We equip measuring stations in which a 3D scanner inspects parts next to an operator, without a fence.
We need a six-axis collaborative robot arm with its pedestal and scanner mount, about 2,000 a year.

1. It carries 5 kg at a reach of 886.5 mm, measured from the shoulder axis to the last joint's axis.
2. The three joints nearest the base turn at 150°/s and the three wrist joints at 180°/s. Each turns at least 150° each way, also with the scanner's cables fitted.
3. Repeatability is ±0.05 mm.
4. The scanner weighs 4 kg and measures 340 x 240 x 83 mm. It has four M6 threads, 12 mm deep, on 60 x 100 mm, and a hole and a slot for 6 mm dowels. Its power cable and fibre come from the cabinet. It must come off and go back to the same place.
5. Other tools must fit too: the tool face is ISO 9409-1-50-4-M6, with 24 V and signals on an eight-pin M8 socket.
6. The worktop takes four M8 screws from below, on a 148 mm circle. The shoulder axis must be at least 225 mm above it, to clear fixtures.
7. Arm, pedestal and mount together weigh at most 32 kg, without the scanner.
8. The cabinet gives 48 V, 12 A (20 A for short peaks) and CAN, through one cable.
9. If power fails, every joint holds, yet a person can push the arm aside by hand. A running arm stops on contact, to ISO 10218-1.
10. It works indoors at 0 to 45 °C, and is sealed to IP54.
11. A failed joint is changed on site with hand tools, without soldering or crimping.
12. This is a mid-priced product. We machine and assemble robots; we can pay for at most six casting tools, and assembly is by hand at benches.

# The design

**What the stretched arm asks of its joints**

I number the joints J1 (base) to J6 (tool). The shoulder, J2, has the worst static load, with the arm level. I estimate 11.1 kg for the upper arm with its two joints at 0.2 m, 3.2 kg for the forearm at 0.6 m, 3.4 kg for the wrist at 0.84 m, and the payload's 5 kg at 0.8865 m. That makes 11.4 kg m, or 112 N m. The wrist can also fold so that the scanner's centre leads, about 1.01 m out, which adds 6 N m. J2 therefore needs 118 N m continuously, and more to accelerate.

At J4 the payload's centre can lie 230 mm from the axis: 5 x 9.81 x 0.23 = 11.3 N m. The wrist's own weight brings this to about 13 N m.

**Two joint sizes, three of each**

Six tailored joints would be lightest, but would need a family of tools each. One size throughout would be simplest. A large joint weighs about 3.2 kg more than a small one, though, and three of them at 0.82 m would add 77 N m to J2. So I use one T-shaped module in two sizes: 120 mm across for J1 to J3, and 78 mm for J4 to J6. Each has its output at one end, a cap at the other, and a coupling face on its side branch.

The modules set the offsets. In the wrist, 43 mm to the side seat plus 59.5 mm to the output face gives 102.5 mm. Upper arm, forearm and that offset add up to the reach: 408 + 376 + 102.5 = 886.5 mm.

An elbow with both tubes in one plane would stop early when it folds. I set the forearm 121.5 mm to the side, which leaves 44 mm between the tubes.

**Gear, motor and bearing on each axis**

Planetary gears are cheaper, but their backlash counts against ±0.05 mm at this reach. I use hat-type strain wave gears with the circular spline as output, so the ratios are 121 and 101.

- J1 to J3 are rated at 133 N m, 207 at peak. At 70 % efficiency with 0.12 N m of drag, the motor gives 133 / (121 x 0.7) + 0.12 = 1.7 N m of its 2.4, and 2.6 of 6.7 at peak. 150°/s is 25 rpm, so it runs at 3,025 of 3,200 rpm.
- J4 to J6 are rated at 13.5 N m, 34 at peak. Their motors give 0.24 of 0.42 N m, and run at 3,030 of 3,800 rpm.

One crossed roller bearing carries each output. A tilting moment of 207 N m on the large one's 89 mm race makes 2 x 207 / 0.089 = 4.7 kN, against a static rating of 35.8 kN.

The motor shaft is hollow C45. Its bearing journals and the wave generator's seat are ground in one holding, because the cam must run within about 0.02 mm of the gear's axis.

**A brake that holds and still gives way**

A spring-applied friction brake holds well, but needs a strong coil. I use a 2 W solenoid that lifts a sprung pin. Without power the pin drops between the six teeth of a thin spring-steel wheel on the motor shaft. The wheel is squeezed between two bronze washers, so it slips instead of breaking the gear. In the large joint a 220 N spring on two faces at 20.3 mm mean radius, with friction 0.2, gives 1.8 N m, or 218 N m at the joint. That is above the 118 N m load and below the gear's 376 N m momentary limit. The small joints slip at 30 N m. A ring nut is set on a torque gauge and locked, which removes the scatter of friction and tolerances.

The price is a small drop before a tooth catches: up to 60° / 121 = 0.5° at J2, or 8 mm at full reach.

**Couplings that open from the side**

The gear sits directly behind the output flange, so no driver reaches its screws along the axis. Ten hexagon screws stand in the neighbouring link instead. Their heads pass through keyholes in the flange, the module twists 12°, and a spanner tightens them from the side. A radial screw fixes the angle. The upper arm's two collars need no keyholes, since their socket screws are reached along the tube. Ten M5 at about 6.4 kN each, with friction 0.15 on a 49.5 mm radius, hold 475 N m, more than the gear can pass.

A rubber band covers the gap. Its lip runs on an acetal ring and seals the turning seam.

**Castings, tubes and turned pieces**

At 6,000 a year of each size, housings and caps are die-cast in A380. Front, rear and side slides shape the housing's inside, and 0.6 mm is left on machined faces. The gear bore and its seat are turned in one chucking.

The forearm's bend is hollow and curved, so no straight slide can leave it. It is gravity-cast in A356 round a sand core. That makes five moulds and one core box.

The arm tubes are 6061, 80 and 75 mm across with 5 mm walls. Under the 5 kg payload the upper one bends about 0.11 mm at the tool; with a 3 mm wall it would be 0.17 mm. The tubes are bonded in a jig that keeps the axes parallel, then cross-pinned. The foot, collars, flanges, tool end and riser are turned from 6061. The riser is 130 mm high and puts J2 at 252 mm.

**Wires through the joints, scanner cables outside**

Slip rings would allow endless turning, which nobody asks for. A power pair and a twisted CAN pair run from board to board through a tube in each output. They are gripped at both ends, so a large joint spreads its ±175° of twist over about 140 mm of fine-stranded wire, and a small one over about 104 mm. How many twists the wires last is still to be tested.

The scanner's 4.5 mm cable and 3 mm fibre do not fit beside the 3.2 mm bundle in the wrist's 7 mm bore. They run outside in a corrugated conduit, clamped at the riser and the tool and sliding in two holders on the forearm.

Gears, bearings, motors, solenoids, encoders, shaft seals, connectors and conduit fittings are bought.

**Building and changing a joint**

Each module is finished on the bench: stator, then shaft with brake wheel, then carrier, gear, flange, encoders, brake pin and board. The gear screws are tightened just before the flange covers them, while the shaft is turned, so that the mesh centres the gear. The arm is then built upward from the riser.

To change a joint, the fitter takes off caps and bands, unplugs the wire tails, cuts one or two cable ties, and opens the couplings.

**Check against the brief**

1. Reach: met. Payload: met at J2 with the present conduit, to be checked with the longer one of point 2. J2 needs 118 of 133 N m. J4 needs about 13 of 13.5, which leaves little for a tool with a more distant centre. At J4 the payload isn't shown yet, because the wrist's weight is estimated and the conduit's pull left out. Both must be measured before release; if they exceed the rating, the scanner must sit closer to the tool face.
2. Speed: met by each joint. Travel: ±175° on the bare joints, before links meet, but missed with the scanner's conduit. It is too short with J3 and J5 both at their ends, and presses on the wrist at large J5 angles. It needs a longer loop and a spring return on the forearm, worked out to clear the wrist through ±150° of every joint; their weight loads J2 further, and the spring's pull on the tool loads J4, so both joints must be checked against their ratings. Until then, the controller keeps every program inside its limits.
3. Repeatability: to be tested.
4. Scanner: met, with four screws and two dowels that fit one way round.
5. Tool face and socket: met, with four M6 on a 50 mm circle, a 31.5 mm recess, and 24 V with six signals on the eight pins.
6. Mounting: met, with four M8 threads on a 148 mm circle; the shoulder is at 252 mm.
7. Mass: met at 29 kg, which leaves 3 kg for the longer conduit and its spring return.
8. Supply: met only with planned moves. One large joint at rated torque and full speed takes 1.7 N m x 317 rad/s = 540 W at its shaft, which with losses fills the 576 W rail.
9. Holding: met by torque for an arm at rest, but missed for one in motion until the pin's impact is eased and tested. I estimate 1,200 MPa at the large wheel's tooth roots, close to yield. A broken tooth would drop the arm: when power fails, shorted motor windings must slow the wheel while a capacitor holds the pin up. Below 39 V the boards drop the pin and end the gate drive together, so that circuit must be worked out anew, and with it how far the arm sinks meanwhile. Pushing aside: missed upward, otherwise to be tested. At full reach it takes about 120 N downward and 218 / 0.8865 = 246 N sideways, but (218 + 112) / 0.8865 = 370 N upward, and the gear's friction comes on top. A battery-fed button must lift the pins, one joint at a time, while the person pushes: at J2 the arm's weight otherwise jams the pin, 28 mm from the motor's axis, with 112 / (121 x 0.028) = 33 N. That leaves 112 / 0.8865 = 126 N plus friction and the shorted motor's drag, still to be tried by hand; the same drag slows the arm's fall. Contact: to be tested. It is inferred from motor current, which is cheaper than torque sensors but less sensitive. The controller caps the arm's speed beside people where measured forces meet ISO/TS 15066. ISO 10218-1 also sets how reliably the stop must work; for the boards and the stop circuit this must be worked out before release.
10. IP54 and temperature: to be tested.
11. Joint change: met; the wires are plugged, and the couplings open with a spanner and hexagon keys.
12. Casting tools: met, with five moulds and one core box. Price: not costed yet, which must be done before the casting tools are ordered.

The model that follows has neither the brake changes, with their button, nor the longer conduit and its spring return yet. The brake changes must be in, and the speed cap set from those measurements, before anyone works beside the arm, and the longer conduit must be in before we deliver it.

design.py (build123d, millimetres) builds the pieces and their assembly, and ends with product, the parts list, where each made piece names the folder of its shop programs. Part 1 of 3:

FILE: design.py
"""Six-axis collaborative robot arm, 5 kg, reach 886.5 mm, on its riser, with a 3D scanner and conduit."""

import functools
import math
from types import SimpleNamespace

from build123d import *


# ---------------------------------------------------------------- axes
RISER_H = 130
SHOULDER_H = 122  # foot's face to J2
SHOULDER_OFFSET = 140.5  # J1 to the upper arm's centre line
UPPER_ARM = 408
ELBOW_OFFSET = 121.5  # upper arm's centre line to the forearm's
FOREARM = 376
WRIST_OFFSET = 102.5
TOOL_FACE = 94
FOOT_TURN = 48  # the foot on its riser; the socket points the other way
POSE = (85, -52.5, 114.5, -120, 10, 0)  # J1 to J6, from the arm standing straight up
TRAVEL = 175  # each way, on every axis; the controller stops sooner where links, scanner or conduit would meet
PAYLOAD = 5

# ---------------------------------------------------------------- shop sizes
PITCH = {2: 0.4, 2.5: 0.45, 3: 0.5, 4: 0.7, 5: 0.8, 6: 1, 8: 1.25}  # ISO 261, coarse
CLEAR = {2: 2.4, 2.5: 2.9, 3: 3.4, 4: 4.5, 5: 5.5, 6: 6.6, 8: 9}  # ISO 273, medium
CAP_HEAD = {2: (3.8, 1.5), 2.5: (4.5, 2), 3: (5.5, 2.5), 4: (7, 3), 5: (8.5, 4), 6: (10, 5), 8: (13, 6)}  # ISO 4762: head, key
HEX_HEAD = {3: (5.5, 2), 5: (8, 3.5)}  # ISO 4017: across flats, height
WASHER = {3: (6, 0.5), 5: (9, 1)}  # ISO 10673, small series: outside, thickness
SUNK_HEAD = {2: (4.48, 1.3), 3: (6.72, 2)}  # ISO 10642: head, key
SUNK_BELOW = 0.2
COUNTERBORE = {2: 4.3, 3: 6.2, 4: 8, 5: 9.5, 6: 11}
DRILL_POINT = 140
DOWEL_D, CROSS_PIN_D = 6, 4
STOCK = 0.6  # on die-cast faces that are machined
DRAFT, DEEP_DRAFT = 1.5, 1.1
PLAY = 0.03  # off the diameter of a spigot
SEAT = 0.01  # the rear motor bearing's seat is so much over size: its outer ring floats
SHAFT_PRESS, SEAL_PRESS = 0.012, 0.2  # interference on the diameter
FLAT_PLAY = 0.15  # across the motor shaft's flats
BOND = 0.1  # off the diameter of a bonded tube joint
EDGE, SEAM_EDGE = 0.4, 0.3  # lead-in chamfer and break on edges that a hand meets; the break beside a seam

# ---------------------------------------------------------------- joint modules
# A module's origin is where its branch crosses its axis: output towards -z, cap towards +z, branch towards +x.
MODULES = dict(  # (J1 to J3, J4 to J6)
    name=("Large", "Small"),
    barrel_r=(60, 39),
    skirt_r=(59, 38.2),  # below the arched step
    arch=((-59, -41), (-42.5, -29)),  # the step at the back, and at the sides
    seam_r=(58, 37.5),  # branch, sliding ring and band
    blend=(6, 5),
    front=(-64.5, -46),
    rim_z=(50, 31.5),
    rim_slant=(13, 15),
    branch_x=(67, 47),
    seat_x=(62, 43),  # floor of the coupling recess
    lands=(((0, 18.6), (21.5, 39), (42, 53.5)), ((0, 11.8), (13.8, 24), (26, 34))),  # pockets between the side face's rings
    pocket_floor=(27, 19),
    side_rib=(2.6, 1.8),
    window=((-12, 28, 16), (-8, 17, 12)),  # for the wires: from z, to z, width
    # coupling
    flange_r=(55.5, 35.5),
    flange_play=(0.1, 0.06),  # in its recess
    out_z=(-78.5, -59.5),
    flange_t=(7, 5.5),
    relief_r=(43.5, 26.3),  # the flange bears outside this step
    hub_r=(44, 27),
    couple_r=(49.5, 31),
    couple_step=(27, 30),  # degrees; the large ones stand closer, where the barrel's wall is thick enough behind their holes
    couple_m=(5, 3),
    couple_len=(16, 12),
    entry_d=(10, 7),
    slide_z=(-66, -50.3),  # sliding ring's outer face
    slide_play=(0.4, 0.25),
    band_stretch=(1.1, 0.8),  # how far the flange widens the rubber band's radius: 2 and 2.3 %, and 0.8 % for the widest moulding at 70 C
    # hat-type strain wave gear and its crossed roller bearing
    gear_size=(25, 14),
    gear_ratio=(120, 100),
    gear_r=(55, 35),
    gear_pcr=(51, 32),
    gear_m=(4, 3),
    gear_len=(30, 22),
    ribs=(12, 8),  # one behind each gear screw
    rib_w=(7, 6),
    spline_z=(-65, -47),
    spline_w=(10, 6),
    spline_r=(42.5, 25),
    spline_pcr=(38.5, 22),
    spline_at=([22.5 * (k + 0.5) for k in range(16)], (30, 60, 120, 150, 210, 240, 300, 330)),
    spline_len=(25, 20),
    teeth_r=(31.8, 17.8),
    race_r=(44.5, 26.5),
    race_z=(-53, -40),  # outer ring's front
    brim_t=(3.3, 2.5),
    web_z=(-31, -23.5),
    web_t=(5, 4),
    # motor shaft
    shaft_bore=(20, 11),
    nose_seal=((25, 35, 4), (14, 22, 4)),  # bore, outside, width
    cam_d=(28, 16),
    cam_press=(0.03, 0.026),  # p5 in the wave generator's H6 bore: at its loosest it carries 9 and 3 N m, without play
    cam_flats=(25.6, 14.4),  # they back the press fit, since the brake acts through it
    cam_clip=((28, 1.5, 26.6, 3.2), (16, 1, 15.2, 2.2)),  # DIN 471: shaft, thickness, groove, width
    web_seal=((32, 42, 4), (19, 27, 4)),  # its track is smaller than the bearing that passes over it
    seal_z=(-31, -27.5),  # the small one stands in a boss, inside the flexspline
    front_bearing=((35, 47, 7), (20, 32, 7)),  # 6807, 6804
    front_press=(0.02, SHAFT_PRESS),  # this fit holds the shaft against the wave generator's thrust; the large one is m5, in a C3 bearing
    rear_bearing=((30, 42, 7), (17, 26, 5)),  # 6806, 6803
    rear_z=(22.5, 13),
    preload_spring=((36, 41.6, 0.45, 4, 1.2, 2, 90), (21, 25.6, 0.35, 3, 1.2, 1.8, 40)),  # bore, outside, strip, waves, height fitted and free, newtons
    tail_d=(26, 15),
    # frameless motor
    stator_r=(42.5, 25),
    gap_r=(31.5, 17.5),
    rotor_bore=(51, 26),
    stack_z=(-13.5, -11.5),
    stack=(23, 14),
    winding=(5.5, 4),
    stator_rim=(2.2, 1.6),
    lead=((36.5, 62, 6), (22, 90, 3.6)),  # stiff, potted sleeve: radius, angle, diameter
    # pin brake
    brake_z=(15.2, 7.5),
    brake_t=(1.5, 1.2),
    brake_r=((23.5, 29), (14, 18.5)),  # root, tip
    brake_tooth=((5.5, 3.5, 5), (9.5, 5.5, 1)),  # half angles of foot and crest, radius at the root; a slim tooth springs on the pin
    # A wave spring presses the wheel, between two bronze washers that turn with the shaft, against a ring nut. On a torque gauge the nut is set
    # to slip at 1.8 and 0.3 N m, and is locked: 218 and 30 N m at the joint, twice the loaded arm's weight and under the gear's momentary peak.
    # It is drawn for a friction of 0.2; 0.45 of travel each way covers 0.15 to 0.3. A tenth of wear costs 8 and 9 % of the torque.
    brake_washer=((46, 0.8, 33.2), (27, 0.5, 18.6)),  # outside, thickness, across the shaft's flats
    brake_spring=((35.6, 46, 0.5, 4, 2, 3.3, 220), (20.4, 27, 0.35, 3, 1.8, 2.9, 65)),  # bore, outside, strip, waves, height fitted and free, newtons
    brake_thread=((35, 0.75), (20, 0.5)),  # and its pitch
    brake_nut=((2.5, 2.5), (1.8, 1.5)),  # thickness, holes for the pin spanner
    pin=((28, 322), (18, 322)),  # radius, angle
    pin_d=(6, 4),
    solenoid=((16, 14), (11, 12)),  # diameter, height
    nose=((10, 1), (7, 0.5)),  # its thread and pitch; it guides the pin down to the carrier's underside
    # carrier, posts and board
    carrier_z=(24, 14),
    carrier_top=(33, 21),
    carrier_r=(54.5, 34.6),
    carrier_pcr=(49, 30),
    carrier_at=((15, 105, 165, 195, 255, 345), (22.5, 112.5, 247.5, 337.5)),
    carrier_len=(12, 10),
    wall_r=(54.5, 34.6),  # inside, at the web
    post_r=(47, 31),
    post_at=((45, 135, 225, 315), (60, 180, 300)),
    post_h=(20, 15),
    board_r=(53, 35),
    entry_x=(47.5, 30),  # the board has a grommet in its middle, and a slit one in a keyhole over the notch
    notch=((43, 14), (26.5, 12)),  # for the wires, in the carrier: from x, width
    # sockets on the board: angle of a frame, the mouth's x and y in that frame, and the way that it faces there
    sockets=(
        dict(J1=(0, 26, 10, 0), J2=(215, 25, 0, 180), J3=(0, 28, -9, 0), J4=(270, 23, 0, 180), J5=(82, 32, 15, -90), J6=(240, 24.5, 8, -90), J7=(240, 36, 8, -90), J8=(10, 29, 6, -90)),
        dict(J1=(0, 15, 9, 0), J2=(215, 20, 0, 180), J3=(0, 16, -8, 0), J4=(270, 19, 0, 180), J5=(120, 21, 6.5, -90), J6=(255, 16.5, 7, -90), J7=(255, 27, 7, -90), J8=(20, 22, 7, -90))),
    # leads of motor, brake, motor encoder and output encoder: length, and the loop that lets the board be lifted to unplug them
    leads=(
        ((72, (17, 25, 40), (24, 18, 41), (31, 24, 43), (26, 35, 46), (15, 36, 48)),
         (66, (33, -8, 42), (38, -2, 40), (31, 5, 39), (24, -1, 41), (28, -7, 46), (32, -2, 50)),
         (73, (-16, -25, 36), (-12, -37, 36), (-20, -44, 38), (-27, -37, 42), (-22, -30, 48)),
         (67, (-19, -22, 40), (-27, -27, 41), (-35, -21, 43), (-28, -14, 47), (-17, -18, 50))),
        ((64, (3, 18, 25), (10, 14, 25), (15, 19, 26), (9, 26, 27), (2, 30, 29), (-4, 24, 32)),
         (58, (23, -2, 28), (24.5, 5, 25), (20, 10, 24), (15, 4, 25), (18, -2, 29), (22, 3, 32)),
         (67, (-9, -18, 23), (0, -21, 23), (1, -29, 23), (-8, -30, 25), (-16, -27, 28), (-12, -24, 33)),
         (61, (-13, -18, 27), (-20, -22, 26), (-28, -15, 27), (-22, -9, 31), (-11, -15, 33)))),
    branch_lengths=(((30, 30), (26, 28)), ((24, 25), (23, 25))),  # of power and CAN: from the notch, from the tube
    # cable tube and encoders
    tube_d=(18, 10),
    bundle_d=(4.3, 3.2),  # two power wires and the twisted CAN pair
    can_aside=(1.25, 0),  # in the grommets the thick power wires push the CAN pair off centre
    disc_r=(19, 12),  # the tube's hub
    disc_t=(3, 2),
    disc_pcr=(14.5, 9),
    disc_m=(3, 2),
    disc_len=(8, 6),
    disc_boss=(22, 13),
    ring_r=(17, 10),  # the carrier lifts off over them
    # cap
    cap_top=(80, 57.5),
    cap_edge=(4, 5),
    cap_gate=(10, 5),
    # at the output
    rated=(133, 13.5),
    peak=(207, 34),
    momentary=(376, 66),  # what the gear bears in an emergency stop
    speed=(150, 180),
)
LARGE, SMALL = SIZES = [SimpleNamespace(**{key: pair[k] for key, pair in MODULES.items()}) for k in (0, 1)]

BAYONET = 12  # twist from the entry holes to the slots' ends
DISC_AT = (45, 135, 225, 315)
HEAD_AT, HEAD_SIZE, HEAD_SCREWS = 195, (8, 14, 5), 9  # encoder read heads
HEAD_GAP = 0.4
RING_W, RING_HUB, SET_SCREW = 4, 3, (2, 3)
GUARD_WALL = 1.2  # collar that keeps leads off the motor's encoder ring
TUBE_WALL, TUBE_STEP = 1.5, 0.5
FLANGE_RELIEF = 0.3
SEAL_STOP, SEAL_BOSS = 1, 2.5  # the lip behind the motor seal, and the wall round it
GEAR_SEAT_W = 8  # machined ring on the web
ROTOR_COLLAR = 1.2
BRAKE_STROKE, BRAKE_PIN_CLEAR, BRAKE_TEETH, BRAKE_CORNER = 2.5, 0.8, 6, 1
LEAD_PLAY = 0.6
BOARD_T, BOARD_HOLE = 1.6, 7
MOTOR_PEGS = (1.7, 3.2, 2.5)  # of the small motor socket: diameter, behind its mouth, to each side
POST_AF, POST_STUD = 5.5, 6
GROMMET_LIP, GROMMET_NECK, GROMMET_WALL, GROMMET_PLUG = 1.2, 4, 1, 6
TIE_W, TIE_T, TIE_HEAD = 2.5, 1, 3.4
CLIP_SIZE, CLIP_RISE, UPPER_CLIPS, FOREARM_CLIPS = (10, 14), 7, (65, 207), (48, 186)  # in the arm tubes: base, height of the wires, places
CAP_WALL, CAP_DRAFT, CAP_BEAD, CAP_BEAD_H, CAP_LIP = 2.2, 2.5, 1.7, 3.5, 1
CAP_POCKET, CAP_PLAY = 8, 0.3  # the play takes both powder coats
GROOVE_PITCH, GROOVE_W, GROOVE_DEEP = 6, 3, 0.8  # across the large cap
CAP_STEP, CAP_FACET = (3, 2), (20, 10)  # on the small cap: width and height of the step; where each side falls away, and how steeply
PLAIN_FIELD = (15, 30, 40)  # amid the grooves: half height, half width at its edges and at its middle
GASKET_T, GASKET_FITTED = 3, 2  # closed-cell foam
BAND_LIP = (2.6, 1.3, 0.95)  # height, inward lean, thickness
BAND_PRESS, BAND_PROUD = 0.4, 0.4  # how far the sliding ring bends the greased lip back, and the stretched band stands over the links
BAND_NOTCH, BAND_KEY = (5, 3.5), 4.6  # in the flange's edge, opposite the locating screw: width, depth; the band's key in it
LOCATOR_M = 3

for s in SIZES:
    s.pilot_r = s.flange_r - s.flange_play / 2
    s.couple_at = [side * (90 + k * s.couple_step) for side in (1, -1) for k in range(-2, 3)]  # ten screws; the locating screw is at 0
    s.flange_back = s.out_z + s.flange_t
    s.recess = s.branch_x - s.seat_x
    s.band_z = s.out_z + s.recess
    s.brim_z = s.web_z - s.brim_t
    s.nose_seal_z = s.spline_z - s.nose_seal[2] - 1
    s.cam_z = s.spline_z + 2 * s.cam_clip[1]
    s.stop_z = s.seal_z + s.web_seal[2]
    s.front_z = s.stop_z + SEAL_STOP
    s.boss_top = s.front_z + s.front_bearing[2] - 1
    s.rotor_z = s.stack_z - 2
    s.stator_bore = 2 * s.stator_r + 0.05  # with the gap for its adhesive
    s.spring_z = s.rear_z + s.rear_bearing[2]
    s.wheel_z = s.brake_z + s.brake_washer[1]
    s.wheel_top = s.wheel_z + s.brake_t
    s.brake_spring_z = s.brake_z - s.brake_spring[4]
    s.nut_z = s.wheel_top + s.brake_washer[1]
    s.carrier_low = s.carrier_z - 2
    s.guard_top = s.carrier_top + HEAD_SIZE[2]
    s.ring_z = (s.carrier_top + 0.5, s.carrier_top + 0.5 + HEAD_SIZE[2])
    s.shaft_top = s.ring_z[0] + RING_W
    s.tube_top = s.ring_z[1] + RING_W + RING_HUB
    s.ring_seat = s.tube_d - 2 * TUBE_STEP
    s.board_z = s.carrier_top + s.post_h
    s.post_top = s.board_z + BOARD_T + s.post_h
    s.cap_seat = s.cap_top - 3
    s.rib_at = [(k + 0.5) * 360 / s.ribs for k in range(s.ribs)]
    s.head_r = s.ring_r + HEAD_GAP + HEAD_SIZE[0] / 2

# ---------------------------------------------------------------- foot and riser
FOOT_R, FOOT_T, FOOT_BORE = 86, 22, 84
FOOT_PCR, FOOT_BOLTS, FOOT_DOWELS = 74, (45, 135, 225, 315), (90, 270)
FOOT_SEAT = SHOULDER_H + LARGE.out_z
SOCKET_X, SOCKET_Z, SOCKET_M, SOCKET_BOSS = -78, 27, 20, (36, 43)  # boss: width, top
PLUG_M = 23  # coupling thread of the M23 connector
EARTH_X, EARTH_POCKET, EARTH_SCREW = 46, (14, 8), (4, 8)  # pocket with a bare floor: diameter, depth
FOOT_EDGE = 1
BOSS_BREAK_X = -64  # the break on the boss's top edge ends here, where the cutter still clears the neck
FOOT_BOLT = (8, 40)
FOOT_WASHER = (8.4, 16, 1.6)  # ISO 7089: bore, outside, thickness
RISER_BORE, RISER_THREAD = 126, 19
# The bracket rises from a flat on the riser to the first conduit holder, and leaves the conduit room to curl down behind that
BRACKET_X, BRACKET_Z, BRACKET_H, BRACKET_T, BRACKET_TURN = -84, 63, 66, 20, 16  # the middle and height of its root, thickness, angle from the socket
BRACKET_SCREWS, BRACKET_GRIP, BRACKET_NECK, BRACKET_ROUND = (40, 60), 30, 22, (4, 8)  # heights; depth of the arm at the root; outside and inside corners
BRACKET_HEAD, BRACKET_HEAD_SIZE = (-246, 138), (40, 52)
BRACKET_FLAT = (60, BRACKET_H + 0.4)  # on the riser

# ---------------------------------------------------------------- arms
UPPER_D, UPPER_WALL, UPPER_END = 80, 5, 79
COLLAR_L, COLLAR_STRAIGHT, COLLAR_LIP, COLLAR_FLOOR, COLLAR_GRIP = 31, 12, 43, 6, 8.5
FOREARM_D, FOREARM_WALL, FOREARM_BORE, FOREARM_LAP = 75, 5, 66, 25
BEND_END, SEAM_CORD, SEAM_GAP = 64, 2.5, 2
BEND_WALLS = (15, 14, 10, 7, 6, 6, 6, 7, 9)  # at its round sections, from the coupling to the tube
BEND_BOSS = (11, 15, 4)  # round the coupling's holes on the inside of the bend: diameter, depth, corner
ADAPTER_GAP, ADAPTER_BORE = 3.5, 44  # spanner gap at the wrist adapter
ADAPTER_STOP = (69, 2)  # its shoulder, in a counterbore of the tube: diameter, length
# The tubes are bonded in a jig that keeps the axes parallel. Once cured, each joint is drilled and reamed through both pieces for a cross pin
COLLAR_PIN, FOREARM_PIN = (25.5, 10), (14, 8)  # from the coupling face or the tube's end, length
FOREARM_FROM = BEND_END + SEAM_GAP
FOREARM_TO = FOREARM - SMALL.seat_x - SMALL.flange_t - ADAPTER_GAP

# ---------------------------------------------------------------- tool end; its face is ISO 9409-1-50-4-M6
TOOL_SPLIT, TOOL_STEP, TOOL_FLOOR, TOOL_LEDGE = -66.5, -87.5, -82, -80
TOOL_REGISTER, TOOL_RECESS, TOOL_PCR, TOOL_AT = 63, 31.5, 25, (45, 135, 225, 315)
TOOL_ROOM, RING_BORE, RING_PILOT = 55, 47, 1.5
LEDGE_R = TOOL_ROOM / 2 - 8  # inner edge of the ledge that the tool board lies on
RING_AT = range(15, 345, 30)  # eleven countersunk screws
TOOL_BOARD_R, TOOL_BOARD_PCR, TOOL_BOARD_AT = 26.5, 22.5, (22.5, 157.5, 270)
TOOL_SOCKETS = dict(J1=(75, 13, 0, 180), J2=(325, 14, 0, 180), J3=(180, 11, 0, 0))
TOOL_LINES = ("GND", "+24V", "IO0", "IO1", "IO2", "IO3", "AI0", "AI1")
TOOL_SOCKET_Z, TOOL_SOCKET_M = -75, 8

# ---------------------------------------------------------------- scanner and conduit
STAND_OFF, PLATE_T, PLATE_SIZE = 44, 12, (84, 120)  # from the tool face to the scanner; the adapter's plate
NECK_D, NECK_BORE, NECK_PAD = 70, 25, (40, 32)  # the adapter's neck, and its pad for the conduit's end clamp: face, width
SCANNER_W, SCANNER_DEEP, SCANNER_T, SCANNER_REAR = 340, 240, 83, 80  # its rear face stands so far above the tool's axis
SCANNER_PANEL, SCANNER_SIDE, SCANNER_RIM = 104, 58, 3  # from the edge of the flat middle panel it thins to its sides
SCANNER_BROW, SCANNER_WING, SCANNER_CHEEK = (24, 22), 115, 32  # hollow front: half width and depth of its middle, the wings' tips, how far the corners fall back
SCANNER_SOCKETS, SCANNER_BAY = (74, 100), (14, 50, 30)
SCANNER_FINS = (28, 8, 6)  # from x, number, pitch
LENS_D = 44  # of the two cameras and the projector
# The scanner is exchangeable: four screws draw it onto two dowels, which fit one way round
SCANNER_BOLTS, SCANNER_DOWELS, SCANNER_SCREW, SCANNER_GRIP = [(x, y) for x in (-30, 30) for y in (-50, 50)], ((0, 50), (12, -50)), (6, 16), 6
SCANNER_THREAD = 12
CONDUIT_BORE, CONDUIT_D = 26, 34.8  # corrugated polyamide; holders, clamps and ball are all of this size
CONDUIT_ROOT, CONDUIT_PITCH, CONDUIT_RIB = 30, 6, 2  # its grooves, and the width of the ribs that lie in them
CONDUIT_PLAY = 2.2  # in the two holders that it slides through
HOLDER = (74, 36, 52)  # ring's diameter and length, height of its centre
HOLDER_FOOT, HOLDER_ROUND = (30, 50), (11, 3)  # stem; the ring's outer edges and its mouths
BASE_HOLDER_TILT = 8  # on its stud, so that the conduit leaves it rising
HOLDER_STUD, STUD_THREAD = 11, 13  # M8, and the thread that takes it
END_HOLDER, END_HOLDER_FOOT, END_HOLDER_ROUND = (52, 36, 33), (26, 22), (6, 1.5)
LATCH, LATCH_AT, BASE_LATCH_AT, END_LATCH_AT = (24, 28, 2), -78, 12, -80  # width, length, how far it stands proud; angles round the ring
END_HOLDER_Y, END_HOLDER_Z, END_HOLDER_TURN = -14, -14, 80  # it passes J5 with more than a finger's room
CONDUIT_TAIL = [(-100, 50, 69), (-105, 32, 101), (-106, 9, 130), (-109, -20, 152), (-127, -50, 162), (-158, -69, 156), (-192, -69, 143)]  # its tight curl at the riser
CONDUIT_FLOOR = (-86, 64, 30), (-0.4, -0.6, 1)  # where it comes up from the worktop, and which way
CONDUIT_RISE = [[-113, -341, 161], [-174, -389, 207], [-221, -411, 270], [-241, -404, 344], [-232, -373, 415], [-202, -326, 478], [-153, -268, 529]]
CONDUIT_LOOP = [[51, -47, 647], [94, 13, 610], [121, 69, 556], [121, 131, 502], [93, 201, 470]], [[-12, 286, 525], [-56, 275, 581], [-96, 235, 628]]  # to the ball, and from it
CONDUIT_LENGTHS = (304, 1345, 316)  # to the base holder, on to the ball, on to the end clamp
BALL_D, BALL_AT, BALL_ALONG = 66, (41, 262, 482), (-0.72, 0.57, 0.41)  # protector on the loop
STRAP_AT, STRAP_W, STRAP_T, SADDLE_H, STRAP_TURN = (148, 272), 25, 2, 51, -4


# ================================================================ helpers
UP = (Align.CENTER, Align.CENTER, Align.MIN)
DOWN = (Align.CENTER, Align.CENTER, Align.MAX)
FLIP = Rot(180, 0, 0)


def tan(degrees):
    return math.tan(math.radians(degrees))


def polar(r, angle):
    return r * math.cos(math.radians(angle)), r * math.sin(math.radians(angle))


def around(r, angles, z=0, turn=Rot()):
    """Places on a bolt circle; with FLIP they look down."""
    return [Pos(*polar(r, a), z) * turn for a in angles]


def radial(r, angle, z):
    """A place on a cylinder that looks outward."""
    return Rot(0, 0, angle) * Pos(r, 0, z) * Rot(0, 90, 0)


def corners(profile):
    """The points of a half section (r, z), where a third number chamfers that corner."""
    points = []
    for k, (r, z, *cut) in enumerate(profile):
        for other in (profile[k - 1], profile[(k + 1) % len(profile)]) if cut else ():
            share = cut[0] / math.hypot(other[0] - r, other[1] - z)
            points.append((r + (other[0] - r) * share, z + (other[1] - z) * share))
        if not cut:
            points.append((r, z))
    return points


def section(profile, plane=Plane.XZ):
    with BuildSketch(plane) as half:
        with BuildLine():
            Polyline(*corners(profile), close=True)
        make_face()
    return half.sketch


def turned(profile):
    with BuildPart() as body:
        revolve(section(profile), Axis.Z)
    return body.part


def sleeve(bore, outside, z0, z1):
    return turned([(bore / 2, z0), (outside / 2, z0), (outside / 2, z1), (bore / 2, z1)])


def drill_depth(m, depth):
    """Depth to which the tap drill cuts its full diameter for a blind thread."""
    return depth + 1.6 * PITCH[m]


def blind(d, depth):
    return turned([(0, 0), (d / 2, 0), (d / 2, -depth), (0, -depth - d / 2 / tan(DRILL_POINT / 2))])


def tapped(m, depth):
    """A blind tapped hole that goes down from z = 0."""
    return blind(m - PITCH[m], drill_depth(m, depth)) + sleeve(0, m, -depth, 0)


def counterbored(m, seat, depth):
    return sleeve(0, CLEAR[m], -depth, 0) + sleeve(0, COUNTERBORE[m], -seat, 0)


def thread_depth(m, length, grip):
    """Thread for a screw of that length, which ends 1.5 pitches and a little beyond its tip."""
    return length - grip + 1.5 * PITCH[m] + 0.1


# ================================================================ couplings
# In a coupling's own frame the seat is z = 0, the flange lies above it, and the locating screw is at +x.
def branch_seat(s):
    return Location(Plane((s.seat_x, 0, 0), x_dir=(0, 0, 1), z_dir=(1, 0, 0)))


def locator_at(s, r):
    return radial(r, 0, s.flange_t / 2)


def couple_depth(s):
    return thread_depth(s.couple_m, s.couple_len, s.flange_t + WASHER[s.couple_m][1])


def coupling_cuts(s):
    """Centring recess, ten tapped holes, and the notch for the locating screw."""
    r = s.flange_r
    with BuildPart() as cuts:
        revolve(section([(0, 0), (r, 0), (r, s.recess - EDGE), (r + EDGE, s.recess), (r + 8, s.recess), (r + 8, s.recess + 6), (0, s.recess + 6)]), Axis.Z)
        with Locations(around(s.couple_r, s.couple_at)):
            add(tapped(s.couple_m, couple_depth(s)))
        with Locations((r + 1, 0, (s.flange_t - CLEAR[LOCATOR_M]) / 2)):
            Box(6, LOCATOR_M + 0.1, s.recess, align=UP)
        with Locations(locator_at(s, s.seam_r)):  # seat of its head
            Cylinder(COUNTERBORE[LOCATOR_M] / 2, 5, align=UP)
    return cuts.part


def keyhole_cuts(s):
    """Ten keyholes, and the locating screw's thread."""
    with BuildPart() as cuts:
        with BuildSketch():
            for a in s.couple_at:
                SlotArc(Edge.make_circle(s.couple_r, start_angle=a, end_angle=a + BAYONET), CLEAR[s.couple_m])
            with Locations([polar(s.couple_r, a + BAYONET) for a in s.couple_at]):
                Circle(s.entry_d / 2)
        extrude(amount=s.flange_t)
        with Locations(locator_at(s, s.flange_r)):
            add(tapped(LOCATOR_M, 7))
    return cuts.part


# ================================================================ housing
def rim_plane(s, rise=0):
    return Plane((0, 0, s.rim_z + rise), x_dir=(1, 0, tan(s.rim_slant)), z_dir=(-tan(s.rim_slant), 0, 1))


def housing_skin(s):
    """Barrel and branch, blended, with the arched step and the slanted rim."""
    low, high = s.arch
    radius = (s.barrel_r**2 + (high - low) ** 2) / (2 * (high - low))
    lean = s.barrel_r * tan(3)
    with BuildPart() as step:
        for side in (90, -90):
            with Locations(Pos(0, 0, high - radius - lean / 2) * Rot(side, 0, 0)):
                Cone(radius, radius + 2 * lean, 2 * s.barrel_r, align=UP)
        Cylinder(s.skirt_r, 1000, rotation=(0, 0, 180), mode=Mode.SUBTRACT)
    with BuildPart() as skin:
        with Locations((0, 0, -100)):
            Cylinder(s.barrel_r, 200, align=UP, rotation=(0, 0, 180))
        Cylinder(s.seam_r, s.branch_x + 20, align=UP, rotation=(0, 90, 0))
        fillet(skin.edges().filter_by(GeomType.BSPLINE), s.blend)
    with BuildPart() as relief:  # the step dies out under the branch
        add(step.part)
        Cylinder(s.seam_r + 0.05, 200, align=UP, rotation=(0, 90, 0), mode=Mode.SUBTRACT)
    with BuildPart() as shaped:
        add(skin.part)
        add(relief.part, mode=Mode.SUBTRACT)
        split(bisect_by=rim_plane(s), keep=Keep.BOTTOM)
        split(bisect_by=Plane.XY.offset(s.front - STOCK), keep=Keep.TOP)
        split(bisect_by=Plane.YZ.offset(s.branch_x + STOCK), keep=Keep.BOTTOM)
    return shaped.part


def front_room(s):
    """What the front slide leaves hollow: the gear's bore, the seal's seat, and a lead for the drill at each of the gear's screws."""
    r, top, mouth = s.gear_r - 0.3, s.web_z - STOCK, s.front - 2
    seal_r, boss_r = s.web_seal[1] / 2 - STOCK, s.web_seal[1] / 2 + SEAL_BOSS
    seat_r, relief = s.gear_r - GEAR_SEAT_W, s.web_z + FLANGE_RELIEF  # the boring tool runs out in this groove
    groove = [(seat_r + 1, top), (seat_r, relief), (seat_r - 6, relief), (seat_r - 7, top)]
    boss = [*groove, (boss_r + 0.1, top, 0.6), (boss_r - 0.1, s.seal_z - STOCK)] if s.seal_z < s.web_z else []
    with BuildPart() as room:
        revolve(section([(0, mouth), (r, mouth), (r - (top - mouth) * tan(DRAFT), top, 1), *boss,
                         (seal_r + 0.1, s.seal_z - STOCK), (seal_r - 0.1, s.stop_z - STOCK), (0, s.stop_z - STOCK)]), Axis.Z)
        if s is LARGE:
            with Locations(around(s.gear_pcr, s.rib_at, top)):
                Cone(1.55, 1.1, 8, align=UP)
    return room.part


def rear_room(s):
    """What the rear slide leaves hollow: the stator's tube, the bearing boss, and the pockets between the ribs."""
    floor, top, mouth = s.web_z + s.web_t, s.carrier_z + STOCK, s.rim_z + 20
    stop_r, seat_r = s.web_seal[1] / 2 - SEAL_STOP - STOCK, s.front_bearing[1] / 2 - STOCK
    bore_r, ledge_r, ledge = s.stator_r - 0.3, s.stator_r - s.stator_rim + 0.5, s.stack_z + STOCK
    wall = lambda z: s.wall_r + (z - floor) * tan(DEEP_DRAFT)
    half = s.rib_w / 2
    root = half + (top - floor) * tan(DEEP_DRAFT)
    with BuildPart() as rib:
        extrude(section([(-root, floor - 1), (root, floor - 1), (half, top), (-half, top)], Plane.YZ.offset(s.stator_r + 1)), 20, dir=(1, 0, 0))
    with BuildPart() as room:
        revolve(section([
            (0, s.stop_z - STOCK), (stop_r - 0.1, s.stop_z - STOCK), (stop_r + 0.1, s.front_z + STOCK),
            (seat_r - 0.2, s.front_z + STOCK), (seat_r + 0.2, s.boss_top), (seat_r + 3.4, s.boss_top), (seat_r + 3.9, floor, 0.6),
            (ledge_r - 0.5, floor, 0.6), (ledge_r, ledge), (bore_r - 0.6, ledge), (bore_r, top),
            (s.stator_r + 2.8, top), (s.stator_r + 2.8 + (top - floor) * tan(DEEP_DRAFT), floor, 0.8),
            (wall(floor), floor, 0.8), (wall(mouth), mouth), (0, mouth)]), Axis.Z)
        with Locations([Rot(0, 0, a) for a in s.rib_at]):
            add(rib.part, mode=Mode.SUBTRACT)
    return room.part


def side_room(s):
    """What the side slide leaves hollow: pockets between rings, radial ribs and screw bosses, and the wire window."""
    deep, top = s.pocket_floor - s.seat_x, STOCK
    lean = (top - deep) * tan(DEEP_DRAFT)
    half = s.side_rib / 2
    with BuildPart() as rib:
        extrude(section([(-half - lean, deep - 1), (half + lean, deep - 1), (half, top), (-half, top)], Plane.YZ.offset(s.lands[0][1] + 1)), s.flange_r, dir=(1, 0, 0))
    with BuildPart() as boss:
        r = s.couple_m * 0.6 + 1.5
        with Locations((s.couple_r, 0, deep)):
            Cone(r + lean, r, top - deep, align=UP)
        extrude(section([(0.2 - r - lean, deep), (r + lean - 0.2, deep), (r - 0.2, top), (0.2 - r, top)], Plane.YZ.offset(s.couple_r)), 2 * r, dir=(1, 0, 0))
    with BuildPart() as pockets:
        for r0, r1 in s.lands:
            revolve(section([(r0 and r0 + lean, deep), (r1 - lean, deep), (r1, top), (r0, top)]), Axis.Z)
        with Locations([Rot(0, 0, a) for a in (*s.couple_at, 180)]):
            add(rib.part, mode=Mode.SUBTRACT)
        with Locations([Rot(0, 0, a) for a in s.couple_at]):
            add(boss.part, mode=Mode.SUBTRACT)
        revolve(section([(0, top), (s.flange_r - STOCK - 0.2, top), (s.flange_r - STOCK + 0.2, s.recess + 2), (0, s.recess + 2)]), Axis.Z)
    z0, z1, wide = s.window
    with BuildPart() as room:
        add(branch_seat(s) * pockets.part)
        Cylinder(s.barrel_r - 1, 200, rotation=(0, 0, 180), mode=Mode.SUBTRACT)
        with BuildSketch(Plane.YZ.offset(s.seat_x + 1)):
            with Locations((0, (z0 + z1) / 2)):
                RectangleRounded(wide + 1, z1 - z0 + 1, 4)
        extrude(amount=s.wall_r - 2 - s.seat_x - 1, taper=3)
    return room.part


def housing_casting(s):
    with BuildPart() as casting:
        add(housing_skin(s))
        for room in (front_room, rear_room, side_room):
            add(room(s), mode=Mode.SUBTRACT)
    return casting.part


def gear_depth(s):
    return thread_depth(s.gear_m, s.gear_len, s.web_z - s.race_z)


def carrier_grip(s):
    return s.carrier_top - s.carrier_z - s.gear_m - 0.2


def carrier_depth(s):
    return thread_depth(s.gear_m, s.carrier_len, carrier_grip(s))


def housing(s):
    seal_r, seat_r, stator_r = s.web_seal[1] / 2, s.front_bearing[1] / 2, s.stator_bore / 2
    boss = [(s.gear_r - GEAR_SEAT_W, s.web_z), (s.gear_r - GEAR_SEAT_W, s.seal_z)] if s.seal_z < s.web_z else []
    with BuildPart() as body:
        add(housing_casting(s))
        revolve(section([  # gear bore, seal and bearing seats, stator bore and carrier seat
            (0, s.front - 2), (s.barrel_r + 2, s.front - 2), (s.barrel_r + 2, s.front), (s.gear_r, s.front, EDGE), (s.gear_r, s.web_z), *boss,
            (seal_r, s.seal_z, EDGE), (seal_r, s.stop_z), (seal_r - SEAL_STOP, s.stop_z), (seal_r - SEAL_STOP, s.front_z),
            (seat_r, s.front_z), (seat_r, s.boss_top - EDGE), (seat_r + EDGE, s.boss_top), (seat_r + EDGE, s.stack_z),
            (stator_r, s.stack_z), (stator_r, s.carrier_z, EDGE), (s.carrier_r + 0.4, s.carrier_z), (s.carrier_r + 0.4, s.carrier_z + 2),
            (0, s.carrier_z + 2)]), Axis.Z, mode=Mode.SUBTRACT)
        add(branch_seat(s) * coupling_cuts(s), mode=Mode.SUBTRACT)
        with Locations(around(s.gear_pcr, s.rib_at, s.web_z, FLIP)):
            add(tapped(s.gear_m, gear_depth(s)), mode=Mode.SUBTRACT)
        with Locations(around(s.carrier_pcr, s.carrier_at, s.carrier_z)):
            add(tapped(s.gear_m, carrier_depth(s)), mode=Mode.SUBTRACT)
    return body.part


# ================================================================ cap
def cap_radius(s, z):
    return s.barrel_r - (z - s.rim_z) * tan(CAP_DRAFT)


def gate_land(s, beyond=0):
    """A flat at the bead's lowest place, where the gate is broken off."""
    x = -s.barrel_r - CAP_BEAD - 0.4
    return Pos(x + 1.5, 0, s.rim_z - CAP_LIP + x * tan(s.rim_slant) + 2.7) * Box(1.5 + beyond, s.cap_gate, 3 + beyond, align=(Align.MAX, Align.CENTER, Align.MAX))


def cap_facets(drop=0):
    y, slope = CAP_FACET
    return [Plane((0, side * y, SMALL.cap_top - drop), z_dir=(0, side * tan(slope), 1)) for side in (1, -1)]


def cap_drum(s, low):
    """The large cap has a rounded shoulder; the small one a step, which dies out where its top falls away to both sides."""
    with BuildPart() as drum:
        if s is LARGE:
            r = cap_radius(s, s.cap_top - s.cap_edge)
            revolve(section([(0, low), (cap_radius(s, low), low), (r, s.cap_top - s.cap_edge), (r - s.cap_edge, s.cap_top), (0, s.cap_top)]), Axis.Z)
            fillet(drum.edges().filter_by(GeomType.CIRCLE).sort_by(Axis.Z)[1:], s.cap_edge * 0.8)
        else:
            ledge = s.cap_top - CAP_STEP[1]
            r, inner = cap_radius(s, ledge), cap_radius(s, ledge) - CAP_STEP[0]
            revolve(section([(0, low), (cap_radius(s, low), low), (r, ledge), (inner + 0.5, ledge), (inner, s.cap_top), (0, s.cap_top)]), Axis.Z)
            fillet(drum.edges().filter_by(GeomType.CIRCLE).sort_by(Axis.Z)[1:], 1)
            for facet in cap_facets():
                split(bisect_by=facet, keep=Keep.BOTTOM)
    return drum.part


def cap_skin(s):
    """The cap as a solid: drafted drum, bead, screw pockets and grooves."""
    low = s.rim_z - 20
    with BuildPart() as bead:
        revolve(section([(0, low), (s.barrel_r + CAP_BEAD + 0.4, low), (s.barrel_r + CAP_BEAD - 0.4, low + 40), (0, low + 40)]), Axis.Z)
        split(bisect_by=rim_plane(s, CAP_BEAD_H), keep=Keep.BOTTOM)
        fillet(bead.edges().filter_by(GeomType.ELLIPSE), 1)
    with BuildPart() as skin:
        add(cap_drum(s, low))
        add(bead.part)
        add(gate_land(s))
        split(bisect_by=rim_plane(s, -CAP_LIP), keep=Keep.TOP)
        with BuildSketch(Plane.XY.offset(s.cap_top + 1)):
            with Locations([Rot(0, 0, a) * Pos(s.post_r + (0 if s is LARGE else 5), 0) for a in s.post_at]):
                Circle(CAP_POCKET / 2 + 1.5) if s is LARGE else SlotCenterToCenter(10, CAP_POCKET + 0.5)
        extrude(amount=s.cap_seat - s.cap_top - 1, taper=5, mode=Mode.SUBTRACT)
        if s is LARGE:
            high, short, long = PLAIN_FIELD
            with BuildSketch(Plane.XY.offset(s.cap_top)):
                with GridLocations(GROOVE_PITCH, 0, 17, 1):
                    Rectangle(GROOVE_W, 2 * s.barrel_r)
                Polygon((high, -short), (high, short), (0, long), (-high, short), (-high, -short), (0, -long), align=None, mode=Mode.SUBTRACT)
            extrude(amount=-GROOVE_DEEP, mode=Mode.SUBTRACT)
    return skin.part


def cap_room(s):
    """The hollow under the cap, with the gasket's rebate and the screw holes, less the bosses that stand on the posts."""
    low, roof = s.rim_z - 25, s.cap_top - CAP_WALL - (GROOVE_DEEP / 2 if s is LARGE else 0)
    with BuildPart() as rebate:
        revolve(section([(0, low), (s.barrel_r + CAP_PLAY, low), (s.barrel_r + CAP_PLAY, low + 50), (0, low + 50)]), Axis.Z)
        split(bisect_by=rim_plane(s, GASKET_FITTED), keep=Keep.BOTTOM)
    with BuildPart() as room:
        revolve(section([(0, low), (cap_radius(s, low) - CAP_WALL, low), (cap_radius(s, roof) - CAP_WALL, roof, s.cap_edge - 1), (0, roof)]), Axis.Z)
        for facet in cap_facets(CAP_WALL) if s is SMALL else ():
            split(bisect_by=facet, keep=Keep.BOTTOM)
        with BuildSketch(Plane.XY.offset(s.cap_top)):
            with Locations([Rot(0, 0, a) * Pos(s.post_r + 6, 0) for a in s.post_at]):
                SlotCenterToCenter(12, CAP_POCKET + (7 if s is LARGE else 4.5))
        extrude(amount=s.post_top - s.cap_top, taper=6, mode=Mode.SUBTRACT)
        add(rebate.part)
        with Locations(around(s.post_r, s.post_at, s.post_top)):
            Cone(CLEAR[3] / 2 + 0.2, CLEAR[3] / 2, s.cap_seat - s.post_top, align=UP)
    return room.part


def cap(s):
    with BuildPart() as body:
        add(cap_skin(s))
        add(cap_room(s), mode=Mode.SUBTRACT)
    return body.part


def gasket_radii(s):
    """Half axes of the outer and inner edge: the barrel, cut on the slant."""
    return [(r * math.hypot(1, tan(s.rim_slant)), r) for r in (s.barrel_r - 0.1, s.barrel_r - 3.3)]


def gasket(s):
    outer, inner = gasket_radii(s)
    with BuildPart() as body:
        with BuildSketch():
            Ellipse(*outer)
            Ellipse(*inner, mode=Mode.SUBTRACT)
        extrude(amount=GASKET_T)
    return body.part


# ================================================================ output side
def flange_profile(s):
    relief, disc_z, lip = s.out_z + FLANGE_RELIEF, s.out_z + s.disc_t, s.spline_z + 3
    boss_r, seal_r = s.disc_boss / 2, s.nose_seal[1] / 2
    return [
        (s.disc_r + 0.1, relief), (s.relief_r, relief), (s.relief_r, s.out_z), (s.pilot_r, s.out_z, EDGE), (s.pilot_r, s.flange_back), (s.hub_r, s.flange_back),
        (s.hub_r, lip, EDGE), (s.spline_r + PLAY / 2, lip, EDGE), (s.spline_r + PLAY / 2, s.spline_z), (seal_r, s.spline_z, 0.8),
        (seal_r, s.nose_seal_z), (boss_r, s.nose_seal_z), (boss_r, disc_z, EDGE), (s.disc_r + 0.1, disc_z)]


def notch_x(s):
    """Centre of the round end of the notch for the band's key."""
    return BAND_NOTCH[1] - BAND_NOTCH[0] / 2 - s.pilot_r


def output_flange(s):
    with BuildPart() as body:
        revolve(section(flange_profile(s)), Axis.Z)
        add(Pos(0, 0, s.out_z) * keyhole_cuts(s), mode=Mode.SUBTRACT)
        with BuildSketch(Plane.XY.offset(s.out_z)):
            SlotCenterPoint((-s.seam_r, 0), (notch_x(s), 0), BAND_NOTCH[0])
        extrude(amount=s.flange_t, mode=Mode.SUBTRACT)
        with Locations(around(s.spline_pcr, s.spline_at, s.out_z, FLIP)):
            add(counterbored(s.gear_m, s.gear_m + 0.5, s.spline_z - s.out_z), mode=Mode.SUBTRACT)
        with Locations(around(s.disc_pcr, DISC_AT)):
            add(sleeve(0, s.disc_m, s.out_z, s.nose_seal_z), mode=Mode.SUBTRACT)
    return body.part


def cable_tube_profile(s):
    """Hub and tube are one piece, which stands clear of the motor shaft; its tail has a shoulder for the output encoder's ring."""
    r, bore, boss, seat = s.tube_d / 2, s.tube_d / 2 - TUBE_WALL, (s.disc_boss - PLAY) / 2, s.ring_seat / 2
    boss_top, shoulder, length = (z - s.out_z for z in (s.nose_seal_z - 0.5, s.ring_z[1], s.tube_top))
    return [(bore, 0, EDGE), (s.disc_r, 0), (s.disc_r, s.disc_t), (boss, s.disc_t), (boss, boss_top, EDGE), (r, boss_top),
            (r, shoulder), (seat, shoulder), (seat, length, 0.3), (bore, length, EDGE)]


def sunk_r(m):
    return SUNK_HEAD[m][0] / 2 + SUNK_BELOW


def cable_tube(s):
    with BuildPart() as body:
        revolve(section(cable_tube_profile(s)), Axis.Z)
        with Locations(around(s.disc_pcr, DISC_AT, 0, FLIP)):
            CounterSinkHole(CLEAR[s.disc_m] / 2, sunk_r(s.disc_m), depth=s.disc_t, counter_sink_angle=90)
    return body.part


def sliding_ring_profile(s):
    """It slides into the gear bore's mouth, where the band keeps it; its lip runs close round the flange's hub."""
    spigot, lip = s.gear_r - s.slide_play, s.hub_r + 0.5
    return [(lip, s.slide_z), (s.seam_r, s.slide_z), (s.seam_r + 0.1, s.front), (spigot, s.front), (spigot, s.front + 2.8, 0.5),
            (s.gear_r - 1.5, s.front + 2.8), (s.gear_r - 1.7, s.slide_z + 1.8, 0.5), (lip, s.slide_z + 1.8)]


def band_profile(s, wide):
    """As moulded, before it is stretched over the flange's edge. z = 0 lies on the next link's rim."""
    grip, outside = s.pilot_r - s.band_stretch, s.seam_r + BAND_PROUD - s.band_stretch
    return [(grip, 0), (outside, 0), (outside, wide), (grip, wide)]


def seam_band_profile(s):
    """Its thin lip leans inward onto the middle of the sliding ring's rim: it seals the turning seam, and keeps that ring on the housing."""
    high, lean, thick = BAND_LIP
    tip = s.slide_z - s.band_z + BAND_PRESS
    heel, toe, (r, root), shoulder = band_profile(s, tip - high)
    return [heel, toe, (r, root), (r - lean, tip), (r - lean - thick, tip), (r - thick, root), shoulder]


def seam_band(s):
    """Its key lies in the flange's notch, so that the lip cannot drag it round."""
    profile = seam_band_profile(s)
    with BuildPart() as body:
        revolve(section(profile), Axis.Z)
        with BuildSketch():
            SlotCenterPoint((-s.seam_r, 0), (notch_x(s), 0), BAND_KEY)
            Circle(s.pilot_r, mode=Mode.INTERSECT)
        extrude(amount=profile[-1][1])
    return body.part


def forearm_band_profile():
    return band_profile(SMALL, SMALL.flange_t + ADAPTER_GAP - SMALL.recess)


# ================================================================ motor side
def cam_groove(s):
    """Circlip groove to DIN 471: diameter, from z, to z."""
    return s.cam_clip[2], s.cam_z - s.cam_clip[1] - 0.1, s.cam_z


def shaft_seats(s):
    """The seats of seals, wave generator and bearings, which are ground in one holding: diameter, from z, to z."""
    nose_end, cam_end, ramp = s.spline_z - 0.5, s.cam_z + s.spline_w, s.front_z + 0.5 - (s.front_bearing[0] - s.web_seal[0]) / 2
    return [(s.nose_seal[0], s.nose_seal_z + 0.5, nose_end), (s.cam_d + s.cam_press, nose_end, cam_end), (s.web_seal[0], cam_end, ramp),
            (s.front_bearing[0] + s.front_press, ramp, s.front_z + s.front_bearing[2]), (s.rear_bearing[0] + SHAFT_PRESS, s.rear_z, s.ring_z[0])]


def shaft_profile(s, stock=0):
    (nose, tip, nose_end), (cam, _, cam_end), (track, _, ramp), (front, _, shoulder), (rear, _, _) = ((d / 2 + stock, z0, z1) for d, z0, z1 in shaft_seats(s))
    wheel, rotor, tail = s.brake_thread[0] / 2, (s.rotor_bore - PLAY) / 2, s.tail_d / 2
    bore, collar = s.shaft_bore / 2, s.rotor_z - ROTOR_COLLAR
    return [
        (bore, tip), (nose, tip, EDGE + stock), (nose, nose_end), (cam, nose_end, EDGE + stock), (cam, cam_end), (track, cam_end, 0.6 + stock),
        (track, ramp + stock), (front, ramp + stock + front - track), (front, shoulder), (wheel + 1.6, shoulder), (wheel + 1.6, collar),
        (rotor + 0.9, collar), (rotor + 0.9, s.rotor_z), (rotor, s.rotor_z), (rotor, s.brake_spring_z, EDGE),
        (wheel, s.brake_spring_z), (wheel, s.rear_z, EDGE), (rear, s.rear_z), (rear, s.ring_z[0], EDGE + stock), (tail, s.ring_z[0]),
        (tail, s.shaft_top, EDGE), (bore, s.shaft_top)]

def motor_shaft(s):
    groove, z0, z1 = cam_groove(s)
    with BuildPart() as body:
        revolve(section(shaft_profile(s)), Axis.Z)
        add(sleeve(groove, groove + 4, z0, z1), mode=Mode.SUBTRACT)
        with Locations([(0, side * (s.cam_flats / 2 + 5), s.cam_z + s.spline_w) for side in (1, -1)]):  # flats for the wave generator
            Box(s.cam_d, 10, 30, align=DOWN, mode=Mode.SUBTRACT)
        with Locations([(0, side * (s.brake_washer[2] / 2 + 5), s.brake_spring_z) for side in (1, -1)]):  # and for the brake's washers
            Box(s.brake_washer[0], 10, s.rear_z - s.brake_spring_z, align=UP, mode=Mode.SUBTRACT)
    return body.part


def brake_outline(s):
    """Corners of the brake wheel, each with its radius. The wheel is thin, because the pin has to stop it dead. A gap lies on +x."""
    root, tip = s.brake_r
    foot, crest, blend = s.brake_tooth
    flank = ((tip, crest, BRAKE_CORNER), (root, foot, blend), (root, 22, BRAKE_CORNER))
    tooth = [(r, side * a, corner) for side in (-1, 1) for r, a, corner in flank[::side]]
    return [(*polar(r, (k + 0.5) * 360 / BRAKE_TEETH + a), corner) for k in range(BRAKE_TEETH) for r, a, corner in tooth]


def brake_bore(s):
    return s.brake_thread[0] + 0.25


def brake_wheel(s):
    outline = brake_outline(s)
    with BuildPart() as body:
        with BuildSketch() as flat:
            Polygon(*[(x, y) for x, y, _ in outline], align=None)
            for x, y, corner in outline:
                fillet(flat.vertices().sort_by_distance((x, y, 0))[0], corner)
            Circle(brake_bore(s) / 2, mode=Mode.SUBTRACT)
        extrude(amount=s.brake_t)
    return body.part


def washer_bore(s):
    with BuildSketch() as bore:
        Circle((s.brake_thread[0] + 0.1) / 2)
        Rectangle(s.brake_washer[0], s.brake_washer[2] + FLAT_PLAY, mode=Mode.INTERSECT)
    return bore.sketch


def brake_washer(s):
    with BuildPart() as body:
        with BuildSketch():
            Circle(s.brake_washer[0] / 2)
            add(washer_bore(s), mode=Mode.SUBTRACT)
        extrude(amount=s.brake_washer[1])
    return body.part


def brake_nut_profile(s, bore):
    r, thick = s.brake_washer[0] / 2, s.brake_nut[0]
    return [(bore / 2, 0), (r, 0), (r, thick, EDGE), (bore / 2, thick)]


def spanner_holes(s):
    return around((s.brake_thread[0] + s.brake_washer[0]) / 4, (0, 180), s.brake_nut[0])


def brake_nut(s):
    thick, hole = s.brake_nut
    with BuildPart() as body:
        revolve(section(brake_nut_profile(s, s.brake_thread[0])), Axis.Z)
        with Locations(spanner_holes(s)):
            Hole(hole / 2, thick)
    return body.part


def carrier_profile(s):
    """Its pilot is a transition fit in the stator's bore. The rear bearing floats in it, under the wave spring."""
    seat, pilot, lip = (s.rear_bearing[1] + SEAT) / 2, s.stator_bore / 2, s.spring_z + s.preload_spring[4]
    bore = seat - 2.5
    return [(seat, s.carrier_low, 0.6), (pilot, s.carrier_low, EDGE), (pilot, s.carrier_z), (s.carrier_r, s.carrier_z, EDGE), (s.carrier_r, s.carrier_top, EDGE),
            (bore + GUARD_WALL, s.carrier_top), (bore + GUARD_WALL, s.guard_top), (bore, s.guard_top), (bore, lip), (seat, lip)]


def wire_notch(s):
    with BuildSketch() as notch:
        with Locations((s.notch[0] + 15, 0)):
            RectangleRounded(30, s.notch[1], 3.5)
    return notch.sketch


def carrier(s):
    with BuildPart() as body:
        revolve(section(carrier_profile(s)), Axis.Z)
        extrude(wire_notch(s), s.carrier_top, mode=Mode.SUBTRACT)
        with Locations(around(s.carrier_pcr, s.carrier_at, s.carrier_top)):
            add(counterbored(s.gear_m, s.gear_m + 0.2, 12), mode=Mode.SUBTRACT)
        for d, r, angles in ((3, s.post_r, s.post_at), (s.nose[0], s.pin[0], s.pin[1:]), (s.lead[2] + LEAD_PLAY, s.lead[0], s.lead[1:2])):
            with Locations(around(r, angles, s.carrier_top)):
                Cylinder(d / 2, 12, align=DOWN, mode=Mode.SUBTRACT)
        with Locations(Rot(0, 0, HEAD_AT) * Pos(s.head_r, 0, s.carrier_top)):  # gap in the collar for the read heads
            Box(s.head_r, HEAD_SIZE[1] + 0.2, HEAD_SIZE[2], align=UP, mode=Mode.SUBTRACT)
        with Locations(head_screws(s, s.carrier_top)):
            add(tapped(2, 4.8), mode=Mode.SUBTRACT)
    return body.part


def head_screws(s, z):
    return [Rot(0, 0, HEAD_AT) * Pos(s.head_r + 1.5, side * HEAD_SCREWS / 2, z) for side in (1, -1)]


def drive_board(s):
    with BuildPart() as board:
        with BuildSketch():
            Circle(s.board_r)
            with Locations((0, 0), (s.entry_x, 0)):
                Circle(BOARD_HOLE / 2, mode=Mode.SUBTRACT)
            with Locations((s.board_r, 0)):
                Rectangle(2 * (s.board_r - s.entry_x), BOARD_HOLE - 1.5, mode=Mode.SUBTRACT)
            with Locations([polar(s.post_r, a) for a in s.post_at]):
                Circle(3.2 / 2, mode=Mode.SUBTRACT)
            if s is SMALL:
                (frame, x, y, _), (peg, behind, aside) = s.sockets["J5"], MOTOR_PEGS
                with Locations([Rot(0, 0, frame) * Pos(x + side * aside, y + behind) for side in (1, -1)]):
                    Circle(peg / 2, mode=Mode.SUBTRACT)
        extrude(amount=BOARD_T)
    return board.part


# ================================================================ the modules' pieces, in both sizes
def make_large_housing():
    return housing(LARGE)


def make_small_housing():
    return housing(SMALL)


def make_large_cap():
    return cap(LARGE)


def make_small_cap():
    return cap(SMALL)


def make_large_cap_gasket():
    return gasket(LARGE)


def make_small_cap_gasket():
    return gasket(SMALL)


def make_large_output_flange():
    return output_flange(LARGE)


def make_small_output_flange():
    return output_flange(SMALL)


def make_large_cable_tube():
    return cable_tube(LARGE)


def make_small_cable_tube():
    return cable_tube(SMALL)


def make_large_sliding_ring():
    return turned(sliding_ring_profile(LARGE))


def make_small_sliding_ring():
    return turned(sliding_ring_profile(SMALL))


def make_large_seam_band():
    return seam_band(LARGE)


def make_small_seam_band():
    return seam_band(SMALL)


def make_large_motor_shaft():
    return motor_shaft(LARGE)


def make_small_motor_shaft():
    return motor_shaft(SMALL)


def make_large_brake_wheel():
    return brake_wheel(LARGE)


def make_small_brake_wheel():
    return brake_wheel(SMALL)


def make_large_brake_washer():
    return brake_washer(LARGE)


def make_small_brake_washer():
    return brake_washer(SMALL)


def make_large_brake_nut():
    return brake_nut(LARGE)


def make_small_brake_nut():
    return brake_nut(SMALL)


def make_large_carrier():
    return carrier(LARGE)


def make_small_carrier():
    return carrier(SMALL)


def make_large_drive_board():
    return drive_board(LARGE)


def make_small_drive_board():
    return drive_board(SMALL)


# ================================================================ foot and riser
def riser_profile():
    return [(RISER_BORE / 2, 0), (FOOT_R, 0, 0.8), (FOOT_R, RISER_H, 0.8), (RISER_BORE / 2, RISER_H)]


def bracket_screws(x):
    return [Pos(x, 0, z) * Rot(0, -90, 0) for z in BRACKET_SCREWS]


def riser_holes(angles, z, turn=Rot()):
    return around(FOOT_PCR, [a - BRACKET_TURN for a in angles], z, turn)


def make_riser():
    with BuildPart() as body:
        revolve(section(riser_profile()), Axis.Z)
        with Locations(riser_holes(FOOT_BOLTS, RISER_H) + riser_holes(FOOT_BOLTS, 0, FLIP)):
            add(tapped(FOOT_BOLT[0], RISER_THREAD), mode=Mode.SUBTRACT)
        with Locations(riser_holes(FOOT_DOWELS, RISER_H)):
            add(blind(DOWEL_D, 10), mode=Mode.SUBTRACT)
        with Locations((BRACKET_X - 5, 0, BRACKET_Z)):  # flat for the conduit bracket
            Box(10, *BRACKET_FLAT, mode=Mode.SUBTRACT)
        with Locations(bracket_screws(BRACKET_X)):
            add(tapped(6, 12), mode=Mode.SUBTRACT)
    return body.part


def foot_profile():
    """As turned; the neck is milled down from the collar round the socket's boss."""
    rim, boss_top = FOOT_SEAT + LARGE.recess, SOCKET_BOSS[1]
    return [(FOOT_BORE / 2, 0, 1), (FOOT_R, 0, 0.8), (FOOT_R, boss_top), (LARGE.seam_r, boss_top), (LARGE.seam_r, rim, SEAM_EDGE),
            (LARGE.flange_r, rim, EDGE), (LARGE.flange_r, FOOT_SEAT), (FOOT_BORE / 2, FOOT_SEAT, 1)]


def foot_neck():
    with BuildSketch() as neck:
        Circle(LARGE.seam_r)
        Rectangle(-SOCKET_X, SOCKET_BOSS[0], align=(Align.MAX, Align.CENTER))
        fillet(neck.vertices().group_by(Axis.X)[1], 11)
        fillet(neck.vertices().group_by(Axis.X)[0], 3)
    return neck.sketch


SOCKET_AT = Pos(SOCKET_X, 0, SOCKET_Z) * Rot(0, -90, 0)
EARTH_AT, EARTH_THREAD = Pos(EARTH_X, 0, FOOT_SEAT - EARTH_POCKET[1]), thread_depth(*EARTH_SCREW, 0)


def make_foot():
    root = foot_neck().split(Plane.YZ.offset(BOSS_BREAK_X), Keep.TOP)
    with BuildPart() as boss:
        extrude(foot_neck(), SOCKET_BOSS[1])
        chamfer(boss.edges().group_by(Axis.Z)[-1], EDGE)
        extrude(root, SOCKET_BOSS[1])
    with BuildPart() as body:
        revolve(section([(0, 0), (FOOT_R, 0, 0.8), (FOOT_R, FOOT_T, FOOT_EDGE), (LARGE.seam_r, FOOT_T), (LARGE.seam_r, FOOT_SEAT + LARGE.recess, SEAM_EDGE), (0, FOOT_SEAT + LARGE.recess)]), Axis.Z)
        add(boss.part)
        r = FOOT_BORE / 2
        revolve(section([(0, 0), (r + 1, 0), (r, 1), (r, FOOT_SEAT - 1), (r + 1, FOOT_SEAT), (0, FOOT_SEAT)]), Axis.Z, mode=Mode.SUBTRACT)
        with Locations((SOCKET_X - 10, 0, SOCKET_Z - 15)):  # room for the plug
            Box(20, 100, 20, align=UP, mode=Mode.SUBTRACT)
        add(Pos(0, 0, FOOT_SEAT) * coupling_cuts(LARGE), mode=Mode.SUBTRACT)
        with Locations(around(FOOT_PCR, FOOT_BOLTS)):
            Cylinder(CLEAR[8] / 2, FOOT_T, align=UP, mode=Mode.SUBTRACT)
        with Locations(around(FOOT_PCR, FOOT_DOWELS)):
            Cylinder((DOWEL_D + PLAY) / 2, FOOT_T, align=UP, mode=Mode.SUBTRACT)
        with Locations(SOCKET_AT):  # M20 x 1, and the way for the wires
            Cylinder(SOCKET_M / 2, 12, align=DOWN, mode=Mode.SUBTRACT)
            Cylinder((SOCKET_M - 1) / 2, 42, align=DOWN, mode=Mode.SUBTRACT)
        with Locations(EARTH_AT):
            Cylinder(EARTH_POCKET[0] / 2, EARTH_POCKET[1], align=UP, mode=Mode.SUBTRACT)
            add(tapped(EARTH_SCREW[0], EARTH_THREAD), mode=Mode.SUBTRACT)
    return body.part


BRACKET_STUD = Pos(BRACKET_HEAD[0], -BRACKET_T / 2, BRACKET_HEAD[1]) * Rot(90, 0, 0)
